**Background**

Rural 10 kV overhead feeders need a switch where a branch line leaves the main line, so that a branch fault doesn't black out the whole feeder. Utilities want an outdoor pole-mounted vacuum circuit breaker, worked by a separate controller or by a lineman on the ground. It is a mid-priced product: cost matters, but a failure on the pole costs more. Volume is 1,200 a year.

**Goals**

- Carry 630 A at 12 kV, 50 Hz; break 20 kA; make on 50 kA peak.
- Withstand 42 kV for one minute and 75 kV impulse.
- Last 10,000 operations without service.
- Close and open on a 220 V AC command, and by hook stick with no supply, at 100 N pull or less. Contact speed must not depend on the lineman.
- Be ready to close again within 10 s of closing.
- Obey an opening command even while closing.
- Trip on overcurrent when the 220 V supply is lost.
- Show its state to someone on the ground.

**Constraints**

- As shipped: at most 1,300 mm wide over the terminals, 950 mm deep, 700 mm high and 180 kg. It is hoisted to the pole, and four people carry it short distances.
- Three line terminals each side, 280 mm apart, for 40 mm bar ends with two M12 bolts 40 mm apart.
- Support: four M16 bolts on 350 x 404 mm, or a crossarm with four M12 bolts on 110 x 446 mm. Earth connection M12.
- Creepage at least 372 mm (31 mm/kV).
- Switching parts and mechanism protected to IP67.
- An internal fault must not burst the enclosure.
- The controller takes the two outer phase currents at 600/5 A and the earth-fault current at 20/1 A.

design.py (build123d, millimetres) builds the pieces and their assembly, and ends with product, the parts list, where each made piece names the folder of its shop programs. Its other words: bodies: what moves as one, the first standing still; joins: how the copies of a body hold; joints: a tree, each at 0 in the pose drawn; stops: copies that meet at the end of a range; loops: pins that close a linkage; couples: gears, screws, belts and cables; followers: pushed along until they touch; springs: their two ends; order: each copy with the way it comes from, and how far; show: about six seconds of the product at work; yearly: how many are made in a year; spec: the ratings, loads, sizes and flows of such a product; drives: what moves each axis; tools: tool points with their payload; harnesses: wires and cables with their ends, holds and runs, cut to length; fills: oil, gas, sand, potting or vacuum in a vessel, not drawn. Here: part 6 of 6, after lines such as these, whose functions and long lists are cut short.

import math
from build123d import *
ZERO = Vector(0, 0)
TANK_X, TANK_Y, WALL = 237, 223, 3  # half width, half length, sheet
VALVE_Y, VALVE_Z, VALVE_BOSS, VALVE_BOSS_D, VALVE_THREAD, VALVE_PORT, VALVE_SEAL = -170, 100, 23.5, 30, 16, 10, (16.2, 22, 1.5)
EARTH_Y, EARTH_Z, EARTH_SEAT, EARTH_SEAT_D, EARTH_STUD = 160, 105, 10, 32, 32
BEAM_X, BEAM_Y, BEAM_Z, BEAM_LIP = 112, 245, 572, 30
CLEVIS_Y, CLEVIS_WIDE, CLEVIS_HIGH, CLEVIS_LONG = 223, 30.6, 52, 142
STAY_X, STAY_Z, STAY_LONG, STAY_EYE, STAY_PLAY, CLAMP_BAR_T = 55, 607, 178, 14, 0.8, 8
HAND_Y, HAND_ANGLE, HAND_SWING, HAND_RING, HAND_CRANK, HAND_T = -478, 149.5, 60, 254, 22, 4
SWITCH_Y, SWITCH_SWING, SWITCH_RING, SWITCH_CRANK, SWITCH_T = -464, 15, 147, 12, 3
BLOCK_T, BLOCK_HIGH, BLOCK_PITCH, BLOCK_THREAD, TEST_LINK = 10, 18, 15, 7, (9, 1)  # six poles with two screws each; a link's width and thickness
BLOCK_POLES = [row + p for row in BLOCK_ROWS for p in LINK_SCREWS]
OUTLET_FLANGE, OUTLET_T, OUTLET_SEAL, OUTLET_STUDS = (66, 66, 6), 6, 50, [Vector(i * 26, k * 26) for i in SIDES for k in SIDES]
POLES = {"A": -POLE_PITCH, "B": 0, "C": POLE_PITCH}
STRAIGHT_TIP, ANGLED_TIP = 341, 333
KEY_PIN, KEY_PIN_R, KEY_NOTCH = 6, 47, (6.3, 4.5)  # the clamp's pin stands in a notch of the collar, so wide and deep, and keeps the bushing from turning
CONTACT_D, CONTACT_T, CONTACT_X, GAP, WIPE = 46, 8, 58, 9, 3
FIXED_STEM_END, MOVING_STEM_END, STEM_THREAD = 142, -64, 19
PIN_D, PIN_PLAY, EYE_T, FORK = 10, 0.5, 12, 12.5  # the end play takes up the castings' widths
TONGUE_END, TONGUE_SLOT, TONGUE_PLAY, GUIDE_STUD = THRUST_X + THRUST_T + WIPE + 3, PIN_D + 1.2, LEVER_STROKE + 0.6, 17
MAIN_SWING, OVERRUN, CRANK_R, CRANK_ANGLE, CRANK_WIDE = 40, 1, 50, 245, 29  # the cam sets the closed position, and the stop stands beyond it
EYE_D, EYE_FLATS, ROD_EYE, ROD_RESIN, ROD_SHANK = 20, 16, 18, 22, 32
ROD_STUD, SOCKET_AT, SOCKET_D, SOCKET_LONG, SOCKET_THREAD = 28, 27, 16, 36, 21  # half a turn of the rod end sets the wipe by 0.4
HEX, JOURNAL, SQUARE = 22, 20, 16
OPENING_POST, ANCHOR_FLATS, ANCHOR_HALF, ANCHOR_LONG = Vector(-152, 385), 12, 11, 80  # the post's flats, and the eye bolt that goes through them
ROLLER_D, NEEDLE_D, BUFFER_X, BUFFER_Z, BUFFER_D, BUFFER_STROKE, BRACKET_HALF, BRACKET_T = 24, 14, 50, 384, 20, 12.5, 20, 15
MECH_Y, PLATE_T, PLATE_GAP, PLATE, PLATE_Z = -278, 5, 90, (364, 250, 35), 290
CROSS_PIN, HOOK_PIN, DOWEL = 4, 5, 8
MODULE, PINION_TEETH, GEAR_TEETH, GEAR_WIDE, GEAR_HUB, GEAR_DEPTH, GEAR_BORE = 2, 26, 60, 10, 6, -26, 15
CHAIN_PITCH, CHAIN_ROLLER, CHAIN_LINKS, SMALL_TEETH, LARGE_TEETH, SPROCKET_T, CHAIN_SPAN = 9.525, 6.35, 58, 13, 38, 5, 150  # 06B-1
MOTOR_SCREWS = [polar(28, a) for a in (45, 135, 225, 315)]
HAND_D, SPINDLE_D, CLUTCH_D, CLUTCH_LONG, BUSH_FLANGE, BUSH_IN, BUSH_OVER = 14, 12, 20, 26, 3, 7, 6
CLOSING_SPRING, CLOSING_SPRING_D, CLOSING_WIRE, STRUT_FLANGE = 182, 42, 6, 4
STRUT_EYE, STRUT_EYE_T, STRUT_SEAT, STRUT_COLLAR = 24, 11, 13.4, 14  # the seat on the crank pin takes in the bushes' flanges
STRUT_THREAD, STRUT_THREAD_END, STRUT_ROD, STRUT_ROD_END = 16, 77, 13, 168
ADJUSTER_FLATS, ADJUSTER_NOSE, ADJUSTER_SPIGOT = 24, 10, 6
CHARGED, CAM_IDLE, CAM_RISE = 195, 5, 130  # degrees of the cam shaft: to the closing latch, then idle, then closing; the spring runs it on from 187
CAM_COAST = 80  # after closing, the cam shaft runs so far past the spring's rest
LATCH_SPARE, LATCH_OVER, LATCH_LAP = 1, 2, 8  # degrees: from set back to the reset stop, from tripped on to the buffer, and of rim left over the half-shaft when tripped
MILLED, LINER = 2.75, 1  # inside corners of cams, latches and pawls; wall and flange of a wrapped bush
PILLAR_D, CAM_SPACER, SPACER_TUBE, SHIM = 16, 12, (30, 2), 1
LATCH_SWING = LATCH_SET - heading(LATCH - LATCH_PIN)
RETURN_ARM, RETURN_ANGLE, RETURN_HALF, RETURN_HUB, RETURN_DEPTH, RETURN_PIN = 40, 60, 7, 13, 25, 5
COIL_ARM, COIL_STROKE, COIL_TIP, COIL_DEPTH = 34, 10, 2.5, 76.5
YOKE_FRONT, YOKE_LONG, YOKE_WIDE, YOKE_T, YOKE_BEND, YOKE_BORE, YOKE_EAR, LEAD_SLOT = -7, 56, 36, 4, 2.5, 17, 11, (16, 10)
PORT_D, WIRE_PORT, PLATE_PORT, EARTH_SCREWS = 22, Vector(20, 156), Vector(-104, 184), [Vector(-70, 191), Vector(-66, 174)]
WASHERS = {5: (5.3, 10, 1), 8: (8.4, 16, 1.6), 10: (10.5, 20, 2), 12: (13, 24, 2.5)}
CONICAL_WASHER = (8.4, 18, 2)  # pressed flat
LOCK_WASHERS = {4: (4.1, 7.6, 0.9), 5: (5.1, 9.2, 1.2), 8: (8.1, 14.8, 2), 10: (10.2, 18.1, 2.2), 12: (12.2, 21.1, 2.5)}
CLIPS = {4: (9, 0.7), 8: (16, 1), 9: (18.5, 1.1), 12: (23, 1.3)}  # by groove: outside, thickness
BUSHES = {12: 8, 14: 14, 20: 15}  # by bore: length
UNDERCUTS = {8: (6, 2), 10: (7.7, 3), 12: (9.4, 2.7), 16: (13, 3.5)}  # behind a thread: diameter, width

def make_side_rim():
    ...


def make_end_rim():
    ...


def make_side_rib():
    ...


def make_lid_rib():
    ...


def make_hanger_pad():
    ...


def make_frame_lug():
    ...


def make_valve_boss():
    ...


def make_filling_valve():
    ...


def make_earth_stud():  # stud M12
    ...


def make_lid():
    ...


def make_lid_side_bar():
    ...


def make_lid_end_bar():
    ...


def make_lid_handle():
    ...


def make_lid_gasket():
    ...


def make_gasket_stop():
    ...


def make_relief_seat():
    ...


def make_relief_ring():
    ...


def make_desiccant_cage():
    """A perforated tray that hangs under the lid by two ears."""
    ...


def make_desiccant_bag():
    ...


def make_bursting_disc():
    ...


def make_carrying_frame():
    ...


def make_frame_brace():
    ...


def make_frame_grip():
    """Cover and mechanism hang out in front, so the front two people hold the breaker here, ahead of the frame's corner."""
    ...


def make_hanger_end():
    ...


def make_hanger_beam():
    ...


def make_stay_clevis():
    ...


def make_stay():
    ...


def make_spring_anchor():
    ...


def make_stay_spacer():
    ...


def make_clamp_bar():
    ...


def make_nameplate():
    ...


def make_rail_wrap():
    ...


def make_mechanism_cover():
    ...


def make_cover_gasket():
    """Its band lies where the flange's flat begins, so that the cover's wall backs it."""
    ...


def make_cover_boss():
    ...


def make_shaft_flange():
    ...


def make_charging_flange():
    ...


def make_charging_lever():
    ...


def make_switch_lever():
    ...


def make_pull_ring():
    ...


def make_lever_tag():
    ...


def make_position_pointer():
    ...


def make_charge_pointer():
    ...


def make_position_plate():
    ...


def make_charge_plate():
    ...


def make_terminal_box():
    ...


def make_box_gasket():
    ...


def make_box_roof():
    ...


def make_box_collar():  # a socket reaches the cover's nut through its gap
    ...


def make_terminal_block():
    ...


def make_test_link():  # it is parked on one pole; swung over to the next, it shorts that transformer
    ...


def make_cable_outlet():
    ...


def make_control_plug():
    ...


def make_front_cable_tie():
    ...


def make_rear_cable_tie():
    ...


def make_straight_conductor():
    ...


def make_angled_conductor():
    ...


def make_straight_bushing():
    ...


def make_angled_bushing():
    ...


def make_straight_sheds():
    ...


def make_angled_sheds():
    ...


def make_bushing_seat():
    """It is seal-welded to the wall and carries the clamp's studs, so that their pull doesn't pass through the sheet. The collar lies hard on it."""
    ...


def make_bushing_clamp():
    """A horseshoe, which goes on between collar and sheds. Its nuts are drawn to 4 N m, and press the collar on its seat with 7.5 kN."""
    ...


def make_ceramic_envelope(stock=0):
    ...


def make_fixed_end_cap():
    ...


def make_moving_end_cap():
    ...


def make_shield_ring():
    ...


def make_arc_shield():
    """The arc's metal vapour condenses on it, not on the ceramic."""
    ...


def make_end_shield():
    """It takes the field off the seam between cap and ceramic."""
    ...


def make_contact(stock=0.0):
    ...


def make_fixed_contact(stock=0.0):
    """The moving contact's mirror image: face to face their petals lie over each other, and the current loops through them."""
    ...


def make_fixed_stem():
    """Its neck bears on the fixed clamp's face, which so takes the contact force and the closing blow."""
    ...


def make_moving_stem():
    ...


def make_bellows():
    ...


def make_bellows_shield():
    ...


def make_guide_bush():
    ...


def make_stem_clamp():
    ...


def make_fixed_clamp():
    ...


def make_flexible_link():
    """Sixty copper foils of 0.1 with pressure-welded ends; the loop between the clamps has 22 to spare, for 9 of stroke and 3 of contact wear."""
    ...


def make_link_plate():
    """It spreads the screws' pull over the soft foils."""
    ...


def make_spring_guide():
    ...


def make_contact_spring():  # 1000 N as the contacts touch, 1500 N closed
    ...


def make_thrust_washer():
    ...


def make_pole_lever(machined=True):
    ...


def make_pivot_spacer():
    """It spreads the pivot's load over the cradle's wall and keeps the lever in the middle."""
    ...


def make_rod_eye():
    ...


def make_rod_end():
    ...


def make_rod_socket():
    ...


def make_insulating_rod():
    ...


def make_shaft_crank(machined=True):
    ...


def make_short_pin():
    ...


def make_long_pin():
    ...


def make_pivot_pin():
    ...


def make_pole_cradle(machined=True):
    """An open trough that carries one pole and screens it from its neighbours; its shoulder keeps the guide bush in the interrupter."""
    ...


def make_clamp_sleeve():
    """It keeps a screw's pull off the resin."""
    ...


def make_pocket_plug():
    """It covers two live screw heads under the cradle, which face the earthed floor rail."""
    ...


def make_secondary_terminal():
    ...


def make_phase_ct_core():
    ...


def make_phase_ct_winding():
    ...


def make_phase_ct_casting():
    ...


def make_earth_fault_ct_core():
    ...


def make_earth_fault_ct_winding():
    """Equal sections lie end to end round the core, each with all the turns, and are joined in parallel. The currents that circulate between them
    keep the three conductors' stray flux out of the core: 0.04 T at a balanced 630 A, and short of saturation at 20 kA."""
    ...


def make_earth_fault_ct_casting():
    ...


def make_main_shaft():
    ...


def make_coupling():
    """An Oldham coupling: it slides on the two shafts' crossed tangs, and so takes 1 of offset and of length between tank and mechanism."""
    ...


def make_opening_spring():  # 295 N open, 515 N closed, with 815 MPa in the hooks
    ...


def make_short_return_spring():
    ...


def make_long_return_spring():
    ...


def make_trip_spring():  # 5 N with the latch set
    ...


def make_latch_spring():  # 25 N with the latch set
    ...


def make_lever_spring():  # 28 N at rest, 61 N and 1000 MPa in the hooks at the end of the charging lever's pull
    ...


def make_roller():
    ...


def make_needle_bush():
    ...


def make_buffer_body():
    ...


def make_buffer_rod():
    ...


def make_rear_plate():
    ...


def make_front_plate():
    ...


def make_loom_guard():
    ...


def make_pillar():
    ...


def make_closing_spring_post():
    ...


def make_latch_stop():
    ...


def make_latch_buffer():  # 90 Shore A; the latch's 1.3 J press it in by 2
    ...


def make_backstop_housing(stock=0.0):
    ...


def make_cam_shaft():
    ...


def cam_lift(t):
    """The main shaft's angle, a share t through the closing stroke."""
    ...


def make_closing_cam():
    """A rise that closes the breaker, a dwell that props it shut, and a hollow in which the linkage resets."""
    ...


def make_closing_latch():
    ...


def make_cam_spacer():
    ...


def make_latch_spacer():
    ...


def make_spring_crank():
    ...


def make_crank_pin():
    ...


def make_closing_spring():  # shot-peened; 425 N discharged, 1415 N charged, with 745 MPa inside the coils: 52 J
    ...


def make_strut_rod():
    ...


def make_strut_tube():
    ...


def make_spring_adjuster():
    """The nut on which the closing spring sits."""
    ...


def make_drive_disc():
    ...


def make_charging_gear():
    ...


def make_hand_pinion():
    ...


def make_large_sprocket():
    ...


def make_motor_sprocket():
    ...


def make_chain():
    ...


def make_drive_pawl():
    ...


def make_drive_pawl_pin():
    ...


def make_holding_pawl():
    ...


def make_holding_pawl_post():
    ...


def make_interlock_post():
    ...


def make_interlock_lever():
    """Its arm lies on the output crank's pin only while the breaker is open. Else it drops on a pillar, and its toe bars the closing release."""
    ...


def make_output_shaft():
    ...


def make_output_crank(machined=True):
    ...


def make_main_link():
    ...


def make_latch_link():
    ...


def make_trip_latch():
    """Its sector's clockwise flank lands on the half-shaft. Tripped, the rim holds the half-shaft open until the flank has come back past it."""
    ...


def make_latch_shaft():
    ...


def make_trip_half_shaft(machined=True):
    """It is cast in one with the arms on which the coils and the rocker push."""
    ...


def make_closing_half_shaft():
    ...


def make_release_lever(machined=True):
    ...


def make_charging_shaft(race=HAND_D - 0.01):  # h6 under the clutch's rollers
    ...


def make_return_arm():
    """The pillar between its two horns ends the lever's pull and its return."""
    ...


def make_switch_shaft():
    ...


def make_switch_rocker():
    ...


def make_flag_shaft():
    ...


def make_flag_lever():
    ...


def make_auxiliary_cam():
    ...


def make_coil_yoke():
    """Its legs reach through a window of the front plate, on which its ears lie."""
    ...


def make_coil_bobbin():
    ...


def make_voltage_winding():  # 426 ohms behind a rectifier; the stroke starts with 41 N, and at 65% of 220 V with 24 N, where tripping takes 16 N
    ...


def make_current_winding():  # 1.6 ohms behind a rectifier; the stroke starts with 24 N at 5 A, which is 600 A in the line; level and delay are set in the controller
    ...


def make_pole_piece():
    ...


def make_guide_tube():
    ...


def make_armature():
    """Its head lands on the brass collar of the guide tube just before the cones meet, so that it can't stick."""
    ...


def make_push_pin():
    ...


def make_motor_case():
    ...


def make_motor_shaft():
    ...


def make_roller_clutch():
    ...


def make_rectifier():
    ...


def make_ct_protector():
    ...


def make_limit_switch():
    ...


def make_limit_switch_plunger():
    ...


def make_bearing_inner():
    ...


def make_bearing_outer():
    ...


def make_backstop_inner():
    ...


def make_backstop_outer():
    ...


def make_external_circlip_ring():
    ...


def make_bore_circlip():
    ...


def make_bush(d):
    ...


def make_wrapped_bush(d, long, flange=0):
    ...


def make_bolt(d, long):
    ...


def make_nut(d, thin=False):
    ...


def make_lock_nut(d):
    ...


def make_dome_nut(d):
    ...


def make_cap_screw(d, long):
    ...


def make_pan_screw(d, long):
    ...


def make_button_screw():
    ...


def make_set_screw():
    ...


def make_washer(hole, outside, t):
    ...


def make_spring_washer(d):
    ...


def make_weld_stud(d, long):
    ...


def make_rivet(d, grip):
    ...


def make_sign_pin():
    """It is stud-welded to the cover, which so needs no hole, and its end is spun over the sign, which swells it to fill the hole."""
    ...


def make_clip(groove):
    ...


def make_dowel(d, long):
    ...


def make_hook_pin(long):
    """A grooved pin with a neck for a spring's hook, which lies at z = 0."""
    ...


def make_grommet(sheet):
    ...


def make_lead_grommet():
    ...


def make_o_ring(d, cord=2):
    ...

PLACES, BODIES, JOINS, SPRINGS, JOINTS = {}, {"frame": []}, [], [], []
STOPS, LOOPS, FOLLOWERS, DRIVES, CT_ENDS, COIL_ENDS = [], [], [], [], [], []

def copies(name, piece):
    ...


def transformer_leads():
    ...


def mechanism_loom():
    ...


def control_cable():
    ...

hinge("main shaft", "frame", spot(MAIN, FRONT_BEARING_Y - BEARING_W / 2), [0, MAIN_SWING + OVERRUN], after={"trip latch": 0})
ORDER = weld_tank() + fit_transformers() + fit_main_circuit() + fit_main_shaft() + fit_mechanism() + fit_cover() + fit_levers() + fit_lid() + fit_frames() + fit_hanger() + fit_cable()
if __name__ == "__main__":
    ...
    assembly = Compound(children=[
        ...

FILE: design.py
        *copies("Side rib", make_side_rib()),  # Side rib
        *copies("Side rim", make_side_rim()),  # Side rim
        *copies("End rim", make_end_rim()),  # End rim
        *copies("Hanger pad", make_hanger_pad()),  # Hanger pad
        *copies("Frame lug", make_frame_lug()),  # Frame lug
        *copies("Valve boss", make_valve_boss()),  # Valve boss
        *copies("Earth stud", make_earth_stud()),  # Earth stud
        *copies("Earth fault CT core", make_earth_fault_ct_core()),  # Earth fault CT core
        *copies("Earth fault CT winding", make_earth_fault_ct_winding()),  # Earth fault CT winding
        *copies("Secondary terminal", make_secondary_terminal()),  # Secondary terminal
        *copies("Earth fault CT casting", make_earth_fault_ct_casting()),  # Earth fault CT casting
        *copies("Phase CT core", make_phase_ct_core()),  # Phase CT core
        *copies("Phase CT winding", make_phase_ct_winding()),  # Phase CT winding
        *copies("Phase CT casting", make_phase_ct_casting()),  # Phase CT casting
        *copies("Moving stem", make_moving_stem()),  # Moving stem
        *copies("Contact", make_contact()),  # Contact
        *copies("Fixed contact", make_fixed_contact()),  # Fixed contact
        *copies("Bellows shield", make_bellows_shield()),  # Bellows shield
        *copies("Moving end cap", make_moving_end_cap()),  # Moving end cap
        *copies("Bellows", make_bellows()),  # Bellows
        *copies("Ceramic envelope", make_ceramic_envelope()),  # Ceramic envelope
        *copies("Shield ring", make_shield_ring()),  # Shield ring
        *copies("Arc shield", make_arc_shield()),  # Arc shield
        *copies("Fixed end cap", make_fixed_end_cap()),  # Fixed end cap
        *copies("End shield", make_end_shield()),  # End shield
        *copies("Getter", make_washer(29, 37, 1)),  # Getter
        *copies("Fixed stem", make_fixed_stem()),  # Fixed stem
        *copies("Spring guide", make_spring_guide()),  # Spring guide
        *copies("Contact spring", make_contact_spring()),  # Contact spring
        *copies("Thrust washer", make_thrust_washer()),  # Thrust washer
        *copies("Pole lever", make_pole_lever()),  # Pole lever
        *copies("Stem clamp", make_stem_clamp()),  # Stem clamp
        *copies("Fixed clamp", make_fixed_clamp()),  # Fixed clamp
        *copies("Flexible link", make_flexible_link()),  # Flexible link
        *copies("Link plate", make_link_plate()),  # Link plate
        *copies("Guide bush", make_guide_bush()),  # Guide bush
        *copies("Short pin", make_short_pin()),  # Short pin
        *copies("Pole cradle", make_pole_cradle()),  # Pole cradle
        *copies("Pocket plug", make_pocket_plug()),  # Pocket plug
        *copies("Pivot spacer", make_pivot_spacer()),  # Pivot spacer
        *copies("Pivot pin", make_pivot_pin()),  # Pivot pin
        *copies("Rod eye", make_rod_eye()),  # Rod eye
        *copies("Rod socket", make_rod_socket()),  # Rod socket
        *copies("Rod end", make_rod_end()),  # Rod end
        *copies("Insulating rod", make_insulating_rod()),  # Insulating rod
        *copies("Shaft crank", make_shaft_crank()),  # Shaft crank
        *copies("Long pin", make_long_pin()),  # Long pin
        *copies("Straight conductor", make_straight_conductor()),  # Straight conductor
        *copies("Straight bushing", make_straight_bushing()),  # Straight bushing
        *copies("Straight sheds", make_straight_sheds()),  # Straight sheds
        *copies("Bushing clamp", make_bushing_clamp()),  # Bushing clamp
        *copies("Bushing seat", make_bushing_seat()),  # Bushing seat
        *copies("Clamp sleeve", make_clamp_sleeve()),  # Clamp sleeve
        *copies("Angled conductor", make_angled_conductor()),  # Angled conductor
        *copies("Angled bushing", make_angled_bushing()),  # Angled bushing
        *copies("Angled sheds", make_angled_sheds()),  # Angled sheds
        *copies("Main shaft", make_main_shaft()),  # Main shaft
        *copies("Bearing inner ring", make_bearing_inner()),  # Bearing inner ring
        *copies("Bearing outer ring", make_bearing_outer()),  # Bearing outer ring
        *copies("Roller", make_roller()),  # Roller
        *copies("Needle bush", make_needle_bush()),  # Needle bush
        *copies("Buffer body", make_buffer_body()),  # Buffer body
        *copies("Buffer rod", make_buffer_rod()),  # Buffer rod
        *copies("Bore circlip", make_bore_circlip()),  # Bore circlip
        *copies("Shaft circlip", make_external_circlip_ring()),  # Shaft circlip
        *copies("Set screw M6x10", make_set_screw()),  # Set screw M6x10
        *copies("Opening spring", make_opening_spring()),  # Opening spring
        *copies("Spring anchor", make_spring_anchor()),  # Spring anchor
        *copies("Coupling", make_coupling()),  # Coupling
        *copies("Rear plate", make_rear_plate()),  # Rear plate
        *copies("Motor case", make_motor_case()),  # Motor case
        *copies("Motor shaft", make_motor_shaft()),  # Motor shaft
        *copies("Holding pawl post", make_holding_pawl_post()),  # Holding pawl post
        *copies("Pillar", make_pillar()),  # Pillar
        *copies("Closing spring post", make_closing_spring_post()),  # Closing spring post
        *copies("Latch stop", make_latch_stop()),  # Latch stop
        *copies("Latch buffer", make_latch_buffer()),  # Latch buffer
        *copies("Closing cam", make_closing_cam()),  # Closing cam
        *copies("Cam shaft", make_cam_shaft()),  # Cam shaft
        *copies("Cam spacer", make_cam_spacer()),  # Cam spacer
        *copies("Closing latch", make_closing_latch()),  # Closing latch
        *copies("Latch spacer", make_latch_spacer()),  # Latch spacer
        *copies("Trip latch", make_trip_latch()),  # Trip latch
        *copies("Latch shaft", make_latch_shaft()),  # Latch shaft
        *copies("Output crank", make_output_crank()),  # Output crank
        *copies("Latch link", make_latch_link()),  # Latch link
        *copies("Main link", make_main_link()),  # Main link
        *copies("Output shaft", make_output_shaft()),  # Output shaft
        *copies("Switch shaft", make_switch_shaft()),  # Switch shaft
        *copies("Switch rocker", make_switch_rocker()),  # Switch rocker
        *copies("Long return spring", make_long_return_spring()),  # Long return spring
        *copies("Latch spring", make_latch_spring()),  # Latch spring
        *copies("Lever spring", make_lever_spring()),  # Lever spring
        *copies("Trip spring", make_trip_spring()),  # Trip spring
        *copies("Trip half-shaft", make_trip_half_shaft()),  # Trip half-shaft
        *copies("Release lever", make_release_lever()),  # Release lever
        *copies("Closing half-shaft", make_closing_half_shaft()),  # Closing half-shaft
        *copies("Charging shaft", make_charging_shaft()),  # Charging shaft
        *copies("Return arm", make_return_arm()),  # Return arm
        *copies("Front plate", make_front_plate()),  # Front plate
        *copies("Backstop housing", make_backstop_housing()),  # Backstop housing
        *copies("Backstop inner ring", make_backstop_inner()),  # Backstop inner ring
        *copies("Backstop outer ring", make_backstop_outer()),  # Backstop outer ring
        *copies("Loom guard", make_loom_guard()),  # Loom guard
        *copies("Coil yoke", make_coil_yoke()),  # Coil yoke
        *copies("Lead grommet", make_lead_grommet()),  # Lead grommet
        *copies("Coil bobbin", make_coil_bobbin()),  # Coil bobbin
        *copies("Voltage winding", make_voltage_winding()),  # Voltage winding
        *copies("Current winding", make_current_winding()),  # Current winding
        *copies("Pole piece", make_pole_piece()),  # Pole piece
        *copies("Guide tube", make_guide_tube()),  # Guide tube
        *copies("Armature", make_armature()),  # Armature
        *copies("Push pin", make_push_pin()),  # Push pin
        *copies("Rectifier", make_rectifier()),  # Rectifier
        *copies("CT protector", make_ct_protector()),  # CT protector
        *copies("Interlock post", make_interlock_post()),  # Interlock post
        *copies("Interlock lever", make_interlock_lever()),  # Interlock lever
        *copies("Flag shaft", make_flag_shaft()),  # Flag shaft
        *copies("Flag lever", make_flag_lever()),  # Flag lever
        *copies("Short return spring", make_short_return_spring()),  # Short return spring
        *copies("Auxiliary cam", make_auxiliary_cam()),  # Auxiliary cam
        *copies("Limit switch", make_limit_switch()),  # Limit switch
        *copies("Limit switch plunger", make_limit_switch_plunger()),  # Limit switch plunger
        *copies("Spring crank", make_spring_crank()),  # Spring crank
        *copies("Crank pin", make_crank_pin()),  # Crank pin
        *copies("Hand pinion", make_hand_pinion()),  # Hand pinion
        *copies("Roller clutch", make_roller_clutch()),  # Roller clutch
        *copies("Drive disc", make_drive_disc()),  # Drive disc
        *copies("Charging gear", make_charging_gear()),  # Charging gear
        *copies("Large sprocket", make_large_sprocket()),  # Large sprocket
        *copies("Drive pawl pin", make_drive_pawl_pin()),  # Drive pawl pin
        *copies("Drive pawl", make_drive_pawl()),  # Drive pawl
        *copies("Holding pawl", make_holding_pawl()),  # Holding pawl
        *copies("Motor sprocket", make_motor_sprocket()),  # Motor sprocket
        *copies("Chain", make_chain()),  # Chain
        *copies("Closing spring", make_closing_spring()),  # Closing spring
        *copies("Strut rod", make_strut_rod()),  # Strut rod
        *copies("Strut tube", make_strut_tube()),  # Strut tube
        *copies("Spring adjuster", make_spring_adjuster()),  # Spring adjuster
        *copies("Mechanism cover", make_mechanism_cover()),  # Mechanism cover
        *copies("Position plate", make_position_plate()),  # Position plate
        *copies("Charge plate", make_charge_plate()),  # Charge plate
        *copies("Cover gasket", make_cover_gasket()),  # Cover gasket
        *copies("Cover boss", make_cover_boss()),  # Cover boss
        *copies("Box collar", make_box_collar()),  # Box collar
        *copies("Terminal block", make_terminal_block()),  # Terminal block
        *copies("Test link", make_test_link()),  # Test link
        *copies("Cable outlet", make_cable_outlet()),  # Cable outlet
        *copies("Charging flange", make_charging_flange()),  # Charging flange
        *copies("Shaft flange", make_shaft_flange()),  # Shaft flange
        *copies("Charging lever", make_charging_lever()),  # Charging lever
        *copies("Pull ring", make_pull_ring()),  # Pull ring
        *copies("Charging tag", make_lever_tag()),  # Charging tag
        *copies("Switch lever", make_switch_lever()),  # Switch lever
        *copies("Lever tag", make_lever_tag()),  # Lever tag
        *copies("Charge pointer", make_charge_pointer()),  # Charge pointer
        *copies("Position pointer", make_position_pointer()),  # Position pointer
        *copies("Lid", make_lid()),  # Lid
        *copies("Lid gasket", make_lid_gasket()),  # Lid gasket
        *copies("Lid side bar", make_lid_side_bar()),  # Lid side bar
        *copies("Lid end bar", make_lid_end_bar()),  # Lid end bar
        *copies("Lid rib", make_lid_rib()),  # Lid rib
        *copies("Lid handle", make_lid_handle()),  # Lid handle
        *copies("Relief seat", make_relief_seat()),  # Relief seat
        *copies("Bursting disc", make_bursting_disc()),  # Bursting disc
        *copies("Relief ring", make_relief_ring()),  # Relief ring
        *copies("Gasket stop", make_gasket_stop()),  # Gasket stop
        *copies("Desiccant cage", make_desiccant_cage()),  # Desiccant cage
        *copies("Desiccant bag", make_desiccant_bag()),  # Desiccant bag
        *copies("Sealing ring", make_washer(*VALVE_SEAL)),  # Sealing ring
        *copies("Filling valve", make_filling_valve()),  # Filling valve
        *copies("Carrying frame", make_carrying_frame()),  # Carrying frame
        *copies("Frame brace", make_frame_brace()),  # Frame brace
        *copies("Frame grip", make_frame_grip()),  # Frame grip
        *copies("Hanger beam", make_hanger_beam()),  # Hanger beam
        *copies("Hanger end", make_hanger_end()),  # Hanger end
        *copies("Nameplate", make_nameplate()),  # Nameplate
        *copies("Stay clevis", make_stay_clevis()),  # Stay clevis
        *copies("Stay", make_stay()),  # Stay
        *copies("Clamp bar", make_clamp_bar()),  # Clamp bar
        *copies("Stay spacer", make_stay_spacer()),  # Stay spacer
        *copies("Rail wrap", make_rail_wrap()),  # Rail wrap
        *copies("Control plug", make_control_plug()),  # Control plug
        *copies("Terminal box", make_terminal_box()),  # Terminal box
        *copies("Box roof", make_box_roof()),  # Box roof
        *copies("Box gasket", make_box_gasket()),  # Box gasket
        *copies("Front cable tie", make_front_cable_tie()),  # Front cable tie
        *copies("Rear cable tie", make_rear_cable_tie()),  # Rear cable tie
        *copies("Weld stud M8x20", make_weld_stud(8, 20)),  # Weld stud M8x20
        *copies("Weld stud M8x30", make_weld_stud(8, 30)),  # Weld stud M8x30
        *copies("Weld stud M8x40", make_weld_stud(8, 40)),  # Weld stud M8x40
        *copies("Grommet 3", make_grommet(3)),  # Grommet 3
        *copies("Washer M8", make_washer(*WASHERS[8])),  # Washer M8
        *copies("Cap screw M8x30", make_cap_screw(8, 30)),  # Cap screw M8x30
        *copies("Pan screw M4x6", make_pan_screw(4, 6)),  # Pan screw M4x6
        *copies("Pan screw M4x8", make_pan_screw(4, 8)),  # Pan screw M4x8
        *copies("Spring washer M8", make_spring_washer(8)),  # Spring washer M8
        *copies("E-clip 8", make_clip(8)),  # E-clip 8
        *copies("Conical washer M8", make_washer(*CONICAL_WASHER)),  # Conical washer M8
        *copies("Cap screw M8x25", make_cap_screw(8, 25)),  # Cap screw M8x25
        *copies("Nut M8", make_nut(8)),  # Nut M8
        *copies("Thin nut M10", make_nut(10, thin=True)),  # Thin nut M10
        *copies("Thin nut M16", make_nut(16, thin=True)),  # Thin nut M16
        *copies("Thin nut M20", make_nut(20, thin=True)),  # Thin nut M20
        *copies("Flanged bush 20", make_bush(20)),  # Flanged bush 20
        *copies("Flanged bush 14", make_bush(14)),  # Flanged bush 14
        *copies("Flanged bush 12", make_bush(12)),  # Flanged bush 12
        *copies("Wrapped bush 10", make_wrapped_bush(PIN_D, 20)),  # Wrapped bush 10
        *copies("Wrapped bush 12", make_wrapped_bush(SPINDLE_D, PLATE_T, 20)),  # Wrapped bush 12
        *copies("Wrapped bush 15", make_wrapped_bush(GEAR_BORE, 15)),  # Wrapped bush 15
        *copies("Shim 20", make_washer(JOURNAL + 0.1, 28, SHIM)),  # Shim 20
        *copies("Shim 26", make_washer(26.1, 37, SHIM)),  # Shim 26
        *copies("Kick pin", make_dowel(8, 24)),  # Kick pin
        *copies("Interlock pin", make_dowel(8, 45)),  # Interlock pin
        *copies("Hook pin 5x20", make_hook_pin(20)),  # Hook pin 5x20
        *copies("Hook pin 5x45", make_hook_pin(45)),  # Hook pin 5x45
        *copies("Hook pin 5x25", make_hook_pin(25)),  # Hook pin 5x25
        *copies("Washer M5", make_washer(*WASHERS[5])),  # Washer M5
        *copies("Cap screw M5x16", make_cap_screw(5, 16)),  # Cap screw M5x16
        *copies("Cap screw M8x20", make_cap_screw(8, 20)),  # Cap screw M8x20
        *copies("Spring pin 4x24", make_dowel(4, 24)),  # Spring pin 4x24
        *copies("Spring pin 5x24", make_dowel(5, 24)),  # Spring pin 5x24
        *copies("Dowel 8x14", make_dowel(8, 14)),  # Dowel 8x14
        *copies("Key pin", make_dowel(KEY_PIN, 16)),  # Key pin
        *copies("Hook pin 5x14", make_hook_pin(14)),  # Hook pin 5x14
        *copies("Grommet 5", make_grommet(5)),  # Grommet 5
        *copies("Spring washer M4", make_spring_washer(4)),  # Spring washer M4
        *copies("Cap screw M4x10", make_cap_screw(4, 10)),  # Cap screw M4x10
        *copies("Cap screw M4x16", make_cap_screw(4, 16)),  # Cap screw M4x16
        *copies("E-clip 4", make_clip(4)),  # E-clip 4
        *copies("E-clip 9", make_clip(9)),  # E-clip 9
        *copies("E-clip 12", make_clip(12)),  # E-clip 12
        *copies("Cap screw M4x25", make_cap_screw(4, 25)),  # Cap screw M4x25
        *copies("Large washer M8", make_washer(8.4, 24, 2)),  # Large washer M8
        *copies("Button screw M8x16", make_button_screw()),  # Button screw M8x16
        *copies("Rivet 6x21", make_rivet(6, 21)),  # Rivet 6x21
        *copies("Cap screw M10x25", make_cap_screw(10, 25)),  # Cap screw M10x25
        *copies("Weld stud M5x12", make_weld_stud(5, 12)),  # Weld stud M5x12
        *copies("Weld stud M5x16", make_weld_stud(5, 16)),  # Weld stud M5x16
        *copies("Weld stud M5x20", make_weld_stud(5, 20)),  # Weld stud M5x20
        *copies("Sign pin", make_sign_pin()),  # Sign pin
        *copies("Spring washer M5", make_spring_washer(5)),  # Spring washer M5
        *copies("Nut M5", make_nut(5)),  # Nut M5
        *copies("O-ring 14x2", make_o_ring(14)),  # O-ring 14x2
        *copies("O-ring 34x2", make_o_ring(34)),  # O-ring 34x2
        *copies("O-ring 12x2", make_o_ring(12)),  # O-ring 12x2
        *copies("O-ring 50x2", make_o_ring(OUTLET_SEAL)),  # O-ring 50x2
        *copies("O-ring 66x3", make_o_ring(66, 3)),  # O-ring 66x3
        *copies("O-ring 80x4", make_o_ring(80, 4)),  # O-ring 80x4
        *copies("O-ring 100x3", make_o_ring(100, 3)),  # O-ring 100x3
        *copies("Rivet 3x5", make_rivet(3, 5)),  # Rivet 3x5
        *copies("Washer M10", make_washer(*WASHERS[10])),  # Washer M10
        *copies("Nut M10", make_nut(10)),  # Nut M10
        *copies("Dome nut M10", make_dome_nut(10)),  # Dome nut M10
        *copies("Rivet 3x4", make_rivet(3, 4)),  # Rivet 3x4
        *copies("Dome nut M8", make_dome_nut(8)),  # Dome nut M8
        *copies("Large washer M5", make_washer(5.3, 15, 1.2)),  # Large washer M5
        *copies("Pan screw M5x10", make_pan_screw(5, 10)),  # Pan screw M5x10
        *copies("Bolt M6x16", make_bolt(6, 16)),  # Bolt M6x16
        *copies("Washer M12", make_washer(*WASHERS[12])),  # Washer M12
        *copies("Spring washer M10", make_spring_washer(10)),  # Spring washer M10
        *copies("Spring washer M12", make_spring_washer(12)),  # Spring washer M12
        *copies("Nut M12", make_nut(12)),  # Nut M12
        *copies("Lock nut M12", make_lock_nut(12)),  # Lock nut M12
        *copies("Bolt M10x25", make_bolt(10, 25)),  # Bolt M10x25
        *copies("Bolt M12x22", make_bolt(12, 22)),  # Bolt M12x22
        *copies("Bolt M12x60", make_bolt(12, 60)),  # Bolt M12x60
    ])

GREY, SHED_GREY, ORANGE = "#9ba6ad paint", "#566067 rubber", "#ee9a4a paint"
STAINLESS, MILD, COPPER, EPOXY = "stainless steel 304", "mild steel S235", "copper ETP", "cast epoxy"


def made(material, finish, *names, **more):
    return {name: {"folder": name.lower().replace(" ", "_").replace("-", "_"), "material": material, "finish": finish, **more} for name in names}


def bought(what, material, finish, grams, **more):
    return {"bought": what, "material": material, "finish": finish, "grams": grams, **more}

def standard(name, norm, finish, *sizes):
    return {f"{name} {size}": {"bought": f"{norm} {size}", "finish": finish} for size in sizes}


def thread(male, d, pitch, start, end, at=ZERO):
    return {"male": male, "d": d, "pitch": pitch, "from": [at.X, at.Y, start], "to": [at.X, at.Y, end]}


def closing(by, stroke, gear):
    rise = [{"move": {"charging gear": gear, "cam shaft": CAM_IDLE + CAM_RISE * t, "main shaft": closed, "trip latch": -LATCH_SWING}, "seconds": 0.13, "steady": True}
            for t, closed in ((0.075, cam_lift(0.09)), (0.42, cam_lift(0.44)), (0.82, MAIN_SWING))]
    return [{"move": {"trip latch": -LATCH_SWING - LATCH_SPARE, "main shaft": 0}, "seconds": 0.1}, {"move": {by: stroke}, "seconds": 0.4}, *rise,
            {"move": {"charging gear": gear, "cam shaft": 360 + CAM_COAST - CHARGED, by: 0}, "seconds": 0.4}]


def opening(by, stroke):
    return [{"move": {by: stroke}, "seconds": 0.4}, {"move": {"trip latch": -LATCH_SWING / 2, "main shaft": 0.9 * MAIN_SWING}, "seconds": 0.1, "steady": True},
            {"move": {"main shaft": 0, "trip latch": 0}, "seconds": 0.15, "steady": True}, {"move": {by: 0}, "seconds": 0.3}]


GEAR_MOTOR = "gear motor 220 V 40 W, 20 rpm, 12 N m"
BUFFER = "industrial shock absorber M20 x 1.5, stroke 12.5, 41 N m"
BACKSTOP = "one-way sprag ball bearing CSK20, 20 x 47 x 14, 50 N m"
LIMIT = "limit switch with roller plunger, 1 NO + 1 NC, 250 V 10 A, switching at 1 of its 3 mm"

product = {
    "name": "Pole-mounted vacuum circuit breaker 12 kV 630 A",
    "yearly": 1200,
    "pieces": {
        **made(STAINLESS, GREY, "Tank shell", "Front wall", "Rear wall", "Side rim", "End rim", "Front bearing housing", "Rear bearing housing", "Hanger pad", "Frame lug", "Valve boss",
               "Wall rib", "Side rib", "Lid", "Lid rib", "Lid side bar", "Lid end bar", "Lid handle", "Relief seat", "Relief ring", "Bushing seat", "Bushing clamp"),
        **made(MILD, GREY, "Foot", "Foot tie", "Floor rail", "Opening spring post", "Mechanism post",
               "Carrying frame", "Frame brace", "Frame grip", "Cover boss", "Box collar"),
        **made(MILD, GREY, "Buffer bracket", threads=[thread(False, BUFFER_D, 1.5, 0, BRACKET_T)]),
        **made("steel DC01", GREY, "Mechanism cover", "Terminal box", "Box roof"),
        **made(MILD, "zinc steel", "Hanger beam", "Hanger end", "Stay clevis"),
        **made(STAINLESS, "stainless steel", "Earth stud", "Shaft flange", "Charging flange", "Clamp sleeve", "Stay spacer",
               "Switch rocker", "Flag shaft", "Fixed end cap", "Moving end cap", "Arc shield", "Bellows shield", "End shield", "Tie bridge", "Gasket stop", "Desiccant cage", "Push pin", "Loom guard"),
        **made("stainless steel 17-4PH", "stainless steel", "Charging lever", "Switch lever", "Pull ring", "Switch shaft", "Output shaft"),  # bought aged, H1150
        **made("stainless steel 316L", "stainless steel", "Bellows"),
        **made("steel DC01", ORANGE, "Position pointer", "Charge pointer"),
        **made("aluminium 5052-H32", "black paint", "Nameplate"),
        **made("aluminium 5052-H32", "#8c2622 paint", "Position plate", "Charge plate"),
        **made("aluminium 5052-H32", "white paint", "Lever tag"),
        **made("aluminium 5052-H32", ORANGE, "Charging tag", folder="lever_tag"),
        **made("rubber EPDM", "black rubber", "Lid gasket", "Cover gasket"),
        **made("foam", "black rubber", "Box gasket"),  # closed-cell EPDM
        **made("brass C360", "brass", "Secondary terminal", "Guide tube"),
        **made("brass C260", "nickel", "Test link"),
        **made(COPPER, "silver", "Straight conductor", "Angled conductor", "Stem clamp", "Fixed clamp"),
        **made("laminated busbar copper", "copper", "Flexible link"),
        **made("copper OFHC", "copper", "Fixed stem", "Shield ring"),
        **made("copper OFHC", "copper", "Moving stem", threads=[thread(False, 10, 1.5, MOVING_STEM_END, MOVING_STEM_END + STEM_THREAD)]),
        **made("copper-chromium contact", "copper", "Contact", "Fixed contact"),
        **made("ceramic Al2O3", "white plastic", "Ceramic envelope"),
        **made("PPS-GF40", "black plastic", "Guide bush"),  # it keeps its shape to 260 C; 20 kA for 4 s brings the stem to 255 at most
        **made(EPOXY, "#8a4526 plastic", "Straight bushing", "Angled bushing", "Insulating rod", "Pole cradle", "Phase CT casting", "Earth fault CT casting"),
        **made("silicone HTV", SHED_GREY, "Straight sheds", "Angled sheds"),
        **made("silicone", SHED_GREY, "Pocket plug"),
        **made("grain-oriented electrical steel", "steel", "Phase CT core"),
        **made("nickel-iron strip", "steel", "Earth fault CT core"),  # 50% nickel, which saturates at 1.5 T
        **made("copper winding", "copper", "Phase CT winding", "Earth fault CT winding", "Voltage winding", "Current winding"),
        **made("steel DC01", "zinc steel", "Coil yoke"),
        **made("free-cutting steel 11SMnPb30", "zinc steel", "Pole piece", "Armature"),
        **made("PBT-GF30 V0", "black plastic", "Coil bobbin"),
        **made(MILD, "zinc steel", "Rod socket", threads=[thread(False, 10, 1.5, SOCKET_AT, SOCKET_AT + SOCKET_THREAD)]),
        **made("steel C45", "zinc steel", "Rod end", threads=[thread(True, 10, 1.5, EYE_FLATS + ROD_STUD, EYE_FLATS + UNDERCUTS[10][1])]),
        **made(MILD, "zinc steel", "Clamp bar", "Rear plate", "Front plate", "Pillar", "Pivot spacer", "Cam spacer", "Latch spacer", "Rod eye", "Return arm",
               "Flag lever", "Auxiliary cam", "Link plate", "Holding pawl post", "Backstop housing"),
        **made("steel C45", "zinc steel", "Strut rod", threads=[thread(True, STRUT_THREAD, 2, STRUT_THREAD_END, STRUT_COLLAR + UNDERCUTS[STRUT_THREAD][1])]),
        **made("steel C45", "zinc steel", "Spring adjuster", threads=[thread(False, STRUT_THREAD, 2, -STRUT_FLANGE - ADJUSTER_NOSE, ADJUSTER_SPIGOT)]),
        **made("cast steel", "zinc steel", "Shaft crank", "Output crank", "Release lever"),
        **made("alloy steel 42CrMo4", "zinc steel", "Pole lever"),
        **made("steel C45", "zinc steel", "Main shaft", "Coupling", "Main link", "Latch link", "Latch shaft", "Closing spring post", "Latch stop", "Drive pawl pin",
               "Interlock post", "Interlock lever", "Strut tube"),
        **made("steel C45", "zinc steel", "Spring guide", threads=[thread(True, 10, 1.5, MOVING_STEM_END + GUIDE_STUD, MOVING_STEM_END + UNDERCUTS[10][1])]),
        **made("steel C45", "blackened steel", "Charging gear", "Large sprocket", "Motor sprocket", "Thrust washer", "Spring crank"),
        **made("case-hardening steel 16MnCr5", "blackened steel", "Short pin", "Long pin", "Pivot pin", "Hand pinion"),
        **made("stainless steel 440C", "stainless steel", "Charging shaft"),
        **made("alloy steel 42CrMo4", "blackened steel", "Cam shaft", "Closing cam", "Closing latch", "Trip latch", "Trip half-shaft", "Closing half-shaft", "Roller",
               "Crank pin", "Drive disc", "Drive pawl", "Holding pawl"),
        **made("spring steel", "blackened steel", "Contact spring", "Opening spring", "Closing spring", "Short return spring", "Long return spring", "Trip spring", "Latch spring", "Lever spring"),
        **made("TPU", "#d9a441 plastic", "Latch buffer"),
        "Motor case": bought(GEAR_MOTOR, "steel and copper", "black paint", 1700, threads=[thread(False, 5, 0.8, 0, 12, p) for p in MOTOR_SCREWS]),
        "Motor shaft": bought(GEAR_MOTOR, "steel", "steel", 65),
        "Rectifier": bought("bridge rectifier KBPC5010, 1000 V 50 A, tabs 6.3", "epoxy in a metal case", "aluminium", 26),
        "CT protector": bought("open-circuit protector for three current transformers, self-powered, looped through, varistors for 150 V peak with thermal shorting switches, 10 A, 200 A for 1 s", "plastic", "black plastic", 70),
        "Limit switch": bought(LIMIT, "plastic", "black plastic", 28),
        "Limit switch plunger": bought(LIMIT, "steel", "steel", 4),
        "Buffer body": bought(BUFFER, "steel", "blackened steel", 133, threads=[thread(True, BUFFER_D, 1.5, -3, -71)]),
        "Buffer rod": bought(BUFFER, "hardened steel", "chrome", 16),
        "Chain": bought(f"roller chain 06B-1, simplex, {CHAIN_LINKS} pitches", "steel", "steel", 226),
        "Roller clutch": bought("drawn cup roller clutch with two rows of support needles HFL1426, 14 x 20 x 26, 17 N m", "steel", "steel", 20),
        "Needle bush": bought("drawn cup needle bush HK1012, 10 x 14 x 12", "steel", "steel", 4.8),
        "Backstop inner ring": bought(BACKSTOP, "hardened steel", "steel", 30),
        "Backstop outer ring": bought(BACKSTOP, "hardened steel", "steel", 80),
        "Shaft circlip": bought("shaft circlip DIN 471 20 x 1.2, groove 19 x 1.3", "spring steel", "blackened steel", 1.3),
        "Bearing inner ring": {"bought": "BEARING 6004"},
        "Bearing outer ring": {"bought": "BEARING 6004"},
        "Bore circlip": bought("bore circlip DIN 472 42 x 1.75, groove 44.5 x 1.85", "spring steel", "blackened steel", 5.4, flexible=True),
        **{f"Flanged bush {d}": bought(f"flanged sintered bush {d} x {d + 6} x {BUSHES[d]}, flange {d + 12} x 3", "sintered bronze SINT-A50, oil-soaked", "bronze", grams)
           for d, grams in ((12, 11), (14, 19), (20, 27))},
        **{f"Wrapped bush {d}": bought(f"wrapped plain bush ISO 3547 {d} x {d + 2 * LINER} x {size}, PTFE-lined", "steel, bronze and PTFE", "bronze", grams)
           for d, size, grams in ((10, 20, 5), (12, "6, flange 20 x 1", 3), (15, 15, 5.5))},
        "Bursting disc": bought("bursting disc DN90, 0.6 bar", STAINLESS, "stainless steel", 110),
        "Getter": bought("ring getter 37 x 29 x 1, Zr-V-Fe on a stainless carrier", STAINLESS, "blackened steel", 3),
        "Desiccant bag": bought("molecular sieve 13X in a fabric bag, 150 g", "fabric", "white plastic", 150),
        "Sealing ring": bought("sealing ring DIN 7603 A 16 x 22 x 1.5, copper", "copper", "copper", 2.3),
        "Filling valve": bought("self-sealing gas filling valve M16 x 1.5 with cap", "brass", GREY, 190, threads=[thread(True, VALVE_THREAD, 1.5, 0, -12)]),
        "Terminal block": bought("gas-tight feed-through terminal block with grooved flange, 6 poles with two screws and two sockets each, 500 V 20 A", "epoxy and brass", "black plastic", 265,
                                 threads=[thread(False, 4, 0.7, BLOCK_HIGH, BLOCK_HIGH - BLOCK_THREAD, p) for p in BLOCK_POLES]),
        "Cable outlet": bought("gas-tight elbow connector with square flange, 26 pins, earth pin bonded to the shell, 400 V 10 A", "aluminium", "nickel", 300),
        "Control plug": bought("round metal cable plug, 26 pins, 400 V 10 A, IP67", "brass", "nickel", 230),
        **{f"Weld stud M{d}x{long}": bought(f"weld stud M{d} x {long}, ISO 13918 PT, stainless", STAINLESS, "stainless steel", round(d * d * long / 195, 1), threads=[thread(True, d, pitch, 2, long)])
           for d, pitch, long in ((5, 0.8, 12), (5, 0.8, 16), (5, 0.8, 20), (8, 1.25, 20), (8, 1.25, 30), (8, 1.25, 40))},
        "Sign pin": bought("capacitor-discharge weld pin 4 x 6, without flange, stainless", STAINLESS, "stainless steel", 0.5, set=True),
        "Rail wrap": bought("self-adhesive foam edge guard, round, 36 across", "foam", "white plastic", 9),
        **{name: bought("nylon tie strap 4.8 wide, uncut", "pa66", "white plastic", 2.5, flexible=True) for name in ("Front cable tie", "Rear cable tie")},
        **{f"Grommet {t}": bought(f"open grommet, hole {PORT_D}, sheet {t}", "rubber EPDM", "black rubber", 2) for t in (WALL, PLATE_T)},
        "Lead grommet": bought("oval open grommet, hole %g x %g, sheet %g" % (*LEAD_SLOT, YOKE_T), "rubber EPDM", "black rubber", 0.4),
        **{f"Hook pin 5x{long}": bought(f"grooved pin with neck DIN 1469 5 x {long}", "steel", "zinc steel", round(0.15 * long, 1)) for long in (14, 20, 25, 45)},
        **{f"Spring washer M{d}": bought("spring lock washer M%d, DIN 127 B, %g x %g x %g" % (d, *size), "spring steel", "stainless steel", round(d**3 / 330, 1)) for d, size in LOCK_WASHERS.items()},
        "Conical washer M8": bought("conical spring washer DIN 6796 M8, %g x %g x %g" % CONICAL_WASHER, "spring steel", "zinc steel", 3.1),
        "Large washer M5": bought("large washer ISO 7093 M5, 5.3 x 15 x 1.2", STAINLESS, "stainless steel", 1.5),
        "Large washer M8": bought("large washer ISO 7093 M8, 8.4 x 24 x 2", "steel", "zinc steel", 6),
        "Shim 20": bought("shim ring DIN 988 20 x 28 x 1", "steel", "steel", 2.4),
        "Shim 26": bought("shim ring DIN 988 26 x 37 x 1", "steel", "steel", 4.3),
        **{f"Spring pin {d}x24": bought(f"spring pin ISO 8752 {d} x 24", "spring steel", "blackened steel", grams) for d, grams in ((CROSS_PIN, 1.5), (RETURN_PIN, 2.3))},
        "Stay": bought("eye bolt DIN 444 M12 x 180, hot-dip galvanised", "steel", "zinc steel", 175, threads=[thread(True, 12, 1.75, 65, STAY_LONG)]),
        "Spring anchor": bought("eye bolt DIN 444 LB M10 x 80, threaded up to the eye, 8.8", "steel", "zinc steel", 60, threads=[thread(True, 10, 1.5, 13, ANCHOR_LONG)]),
        "Kick pin": {"bought": "ISO2338 8x24"},
        "Interlock pin": {"bought": "ISO2338 8x45"},
        "Key pin": {"bought": "ISO2338 6x16", "material": STAINLESS, "finish": "stainless steel"},
        **standard("Dowel", "ISO2338", "steel", "8x14"),
        **standard("Bolt", "ISO4017", "stainless steel", "M6x16", "M10x25", "M12x22"),
        **standard("Bolt", "ISO4017", "zinc steel", "M12x60"),
        **standard("Button screw", "ISO7380", "zinc steel", "M8x16"),
        **standard("Cap screw", "ISO4762", "zinc steel", "M4x10", "M4x16", "M4x25", "M5x16", "M8x20", "M8x25", "M8x30", "M10x25"),
        **standard("Pan screw", "ISO7045", "stainless steel", "M4x6", "M4x8", "M5x10"),
        **standard("Set screw", "ISO4026", "blackened steel", "M6x10"),
        **standard("Nut", "ISO4032", "stainless steel", "M5", "M8", "M10", "M12"),
        "Lock nut M12": bought("all-metal lock nut M12, ISO 7042, galvanised", "steel", "zinc steel", 17, threads=[thread(False, 12, 1.75, 0, 12)]),
        "Thin nut M10": {"bought": "ISO4035 M10"},
        "Thin nut M16": {"bought": "ISO4035 M16"},
        "Thin nut M20": {"bought": "ISO4035 M20x1.5"},
        **standard("Dome nut", "DIN1587", "stainless steel", "M8", "M10"),
        **standard("Washer", "ISO7089", "stainless steel", "M5", "M8", "M10", "M12"),
        **standard("Rivet", "RIVET", "stainless steel", "3x4", "3x5", "6x21"),
        **standard("E-clip", "DIN6799", "blackened steel", *CLIPS),
        **standard("O-ring", "ORING", "black rubber", "12x2", "14x2", "34x2", "50x2", "66x3", "80x4", "100x3"),
    },
    "bodies": BODIES,
    "joins": JOINS,
    "joints": JOINTS,
    "stops": STOPS,
    "loops": LOOPS,
    "followers": FOLLOWERS,
    "couples": [{"follows": "motor", "drive": "charging gear", "between": ["Motor sprocket-1", "Large sprocket-1"], "belt": "Chain-1"},
                {"follows": "hand pinion", "drive": "charging gear", "ratio": -GEAR_TEETH / PINION_TEETH, "between": ["Hand pinion-1", "Charging gear-1"]}],
    "springs": SPRINGS,
    "drives": DRIVES,
    "fills": [{"in": "Tank shell-1", "of": "SF6 gas", "litres": 65},
              *[{"in": f"Ceramic envelope-{2 * k + 2}", "of": "vacuum", "litres": 0.25} for k in range(len(POLES))]],
    # The controller stands apart and must protect its 220 V AC supply with a 2 A fuse. Through the control plug it feeds the motor (0.3 A, by way of the motor switch) and the
    # closing and trip coils (0.46 A for 50 ms, by way of the auxiliary switches and a rectifier each), and reads the switches. The second cable brings it the phase (5 A) and
    # earth-fault (1 A) transformers' currents, and takes the faulted phase's current back to the overcurrent release, which so trips without the 220 V.
    # The earth core goes to the front plate, and through the outlet's shell and studs to the cover; the tank has its own earth stud.
    "harnesses": [transformer_leads(), mechanism_loom(), control_cable()],
    "order": ORDER,
    "show": [
        {"move": {"charging lever": -HAND_SWING, "charging gear": HAND_SWING * PINION_TEETH / GEAR_TEETH, "cam shaft": 0}, "seconds": 0.8},  # one stroke by hand
        {"move": {"charging lever": 0, "charging gear": CHARGED, "cam shaft": 0}, "seconds": 1},  # the motor does the rest
        *closing("switch lever", SWITCH_SWING, CHARGED), *opening("trip coil", COIL_STROKE),
        {"move": {"charging gear": 360 + CAM_COAST, "cam shaft": 0}, "seconds": 0.4, "steady": True},  # the gear catches up with the cam shaft, and charges again
        {"move": {"charging gear": 360 + CHARGED, "cam shaft": 0}, "seconds": 0.45, "steady": True},
        *closing("closing coil", COIL_STROKE, 360 + CHARGED), *opening("switch lever", -SWITCH_SWING),
    ],
    "spec": {
        "size": [2 * (TANK_X + STRAIGHT_TIP), None, BEAM_Z + CLEVIS_HIGH],
        "grams": 140000,  # with gas, without controller
        "volts": 12000, "amps": 630, "hz": 50, "ka": 20, "bil_kv": 75, "watts_lost": 150, "cooling": "natural, gas to tank wall", "ip": 67,  # of tank and cover; the terminal box's foam seal keeps out rain and jets
        "work": [{"drive": "main shaft", "by": "spring", "out": "contact A", "travel": GAP}],
        # The pressure is that of the filling hose; the tank is pumped out and filled in a vacuum chamber, to the air's pressure, and weather moves that by 0.2 bar
        "flows": [{"of": "SF6 gas", "bar": 0.5, "in": [-TANK_X - 5, VALVE_Y, VALVE_Z], "out": [WIRE_PORT.X + 40, -TANK_Y - 30, WIRE_PORT.Y + 20]}],
        "mates": [*[[f"{kind} conductor-{k + 1}", "bar end 40"] for kind, count in (("Straight", 2), ("Angled", 4)) for k in range(count)],
                  ["Earth stud-1", "stud M12", [TANK_X + EARTH_SEAT, EARTH_Y, EARTH_Z], [1, 0, 0]]],
        # It is hoisted by the hanger; the frames are for carrying it by hand, at their front grips and rear corners
        "swap": {"pull": [0, 0, 1], "grip": "Hanger beam-1", "release": "four M16 bolts", "live": False, "tools": True},
    },
}
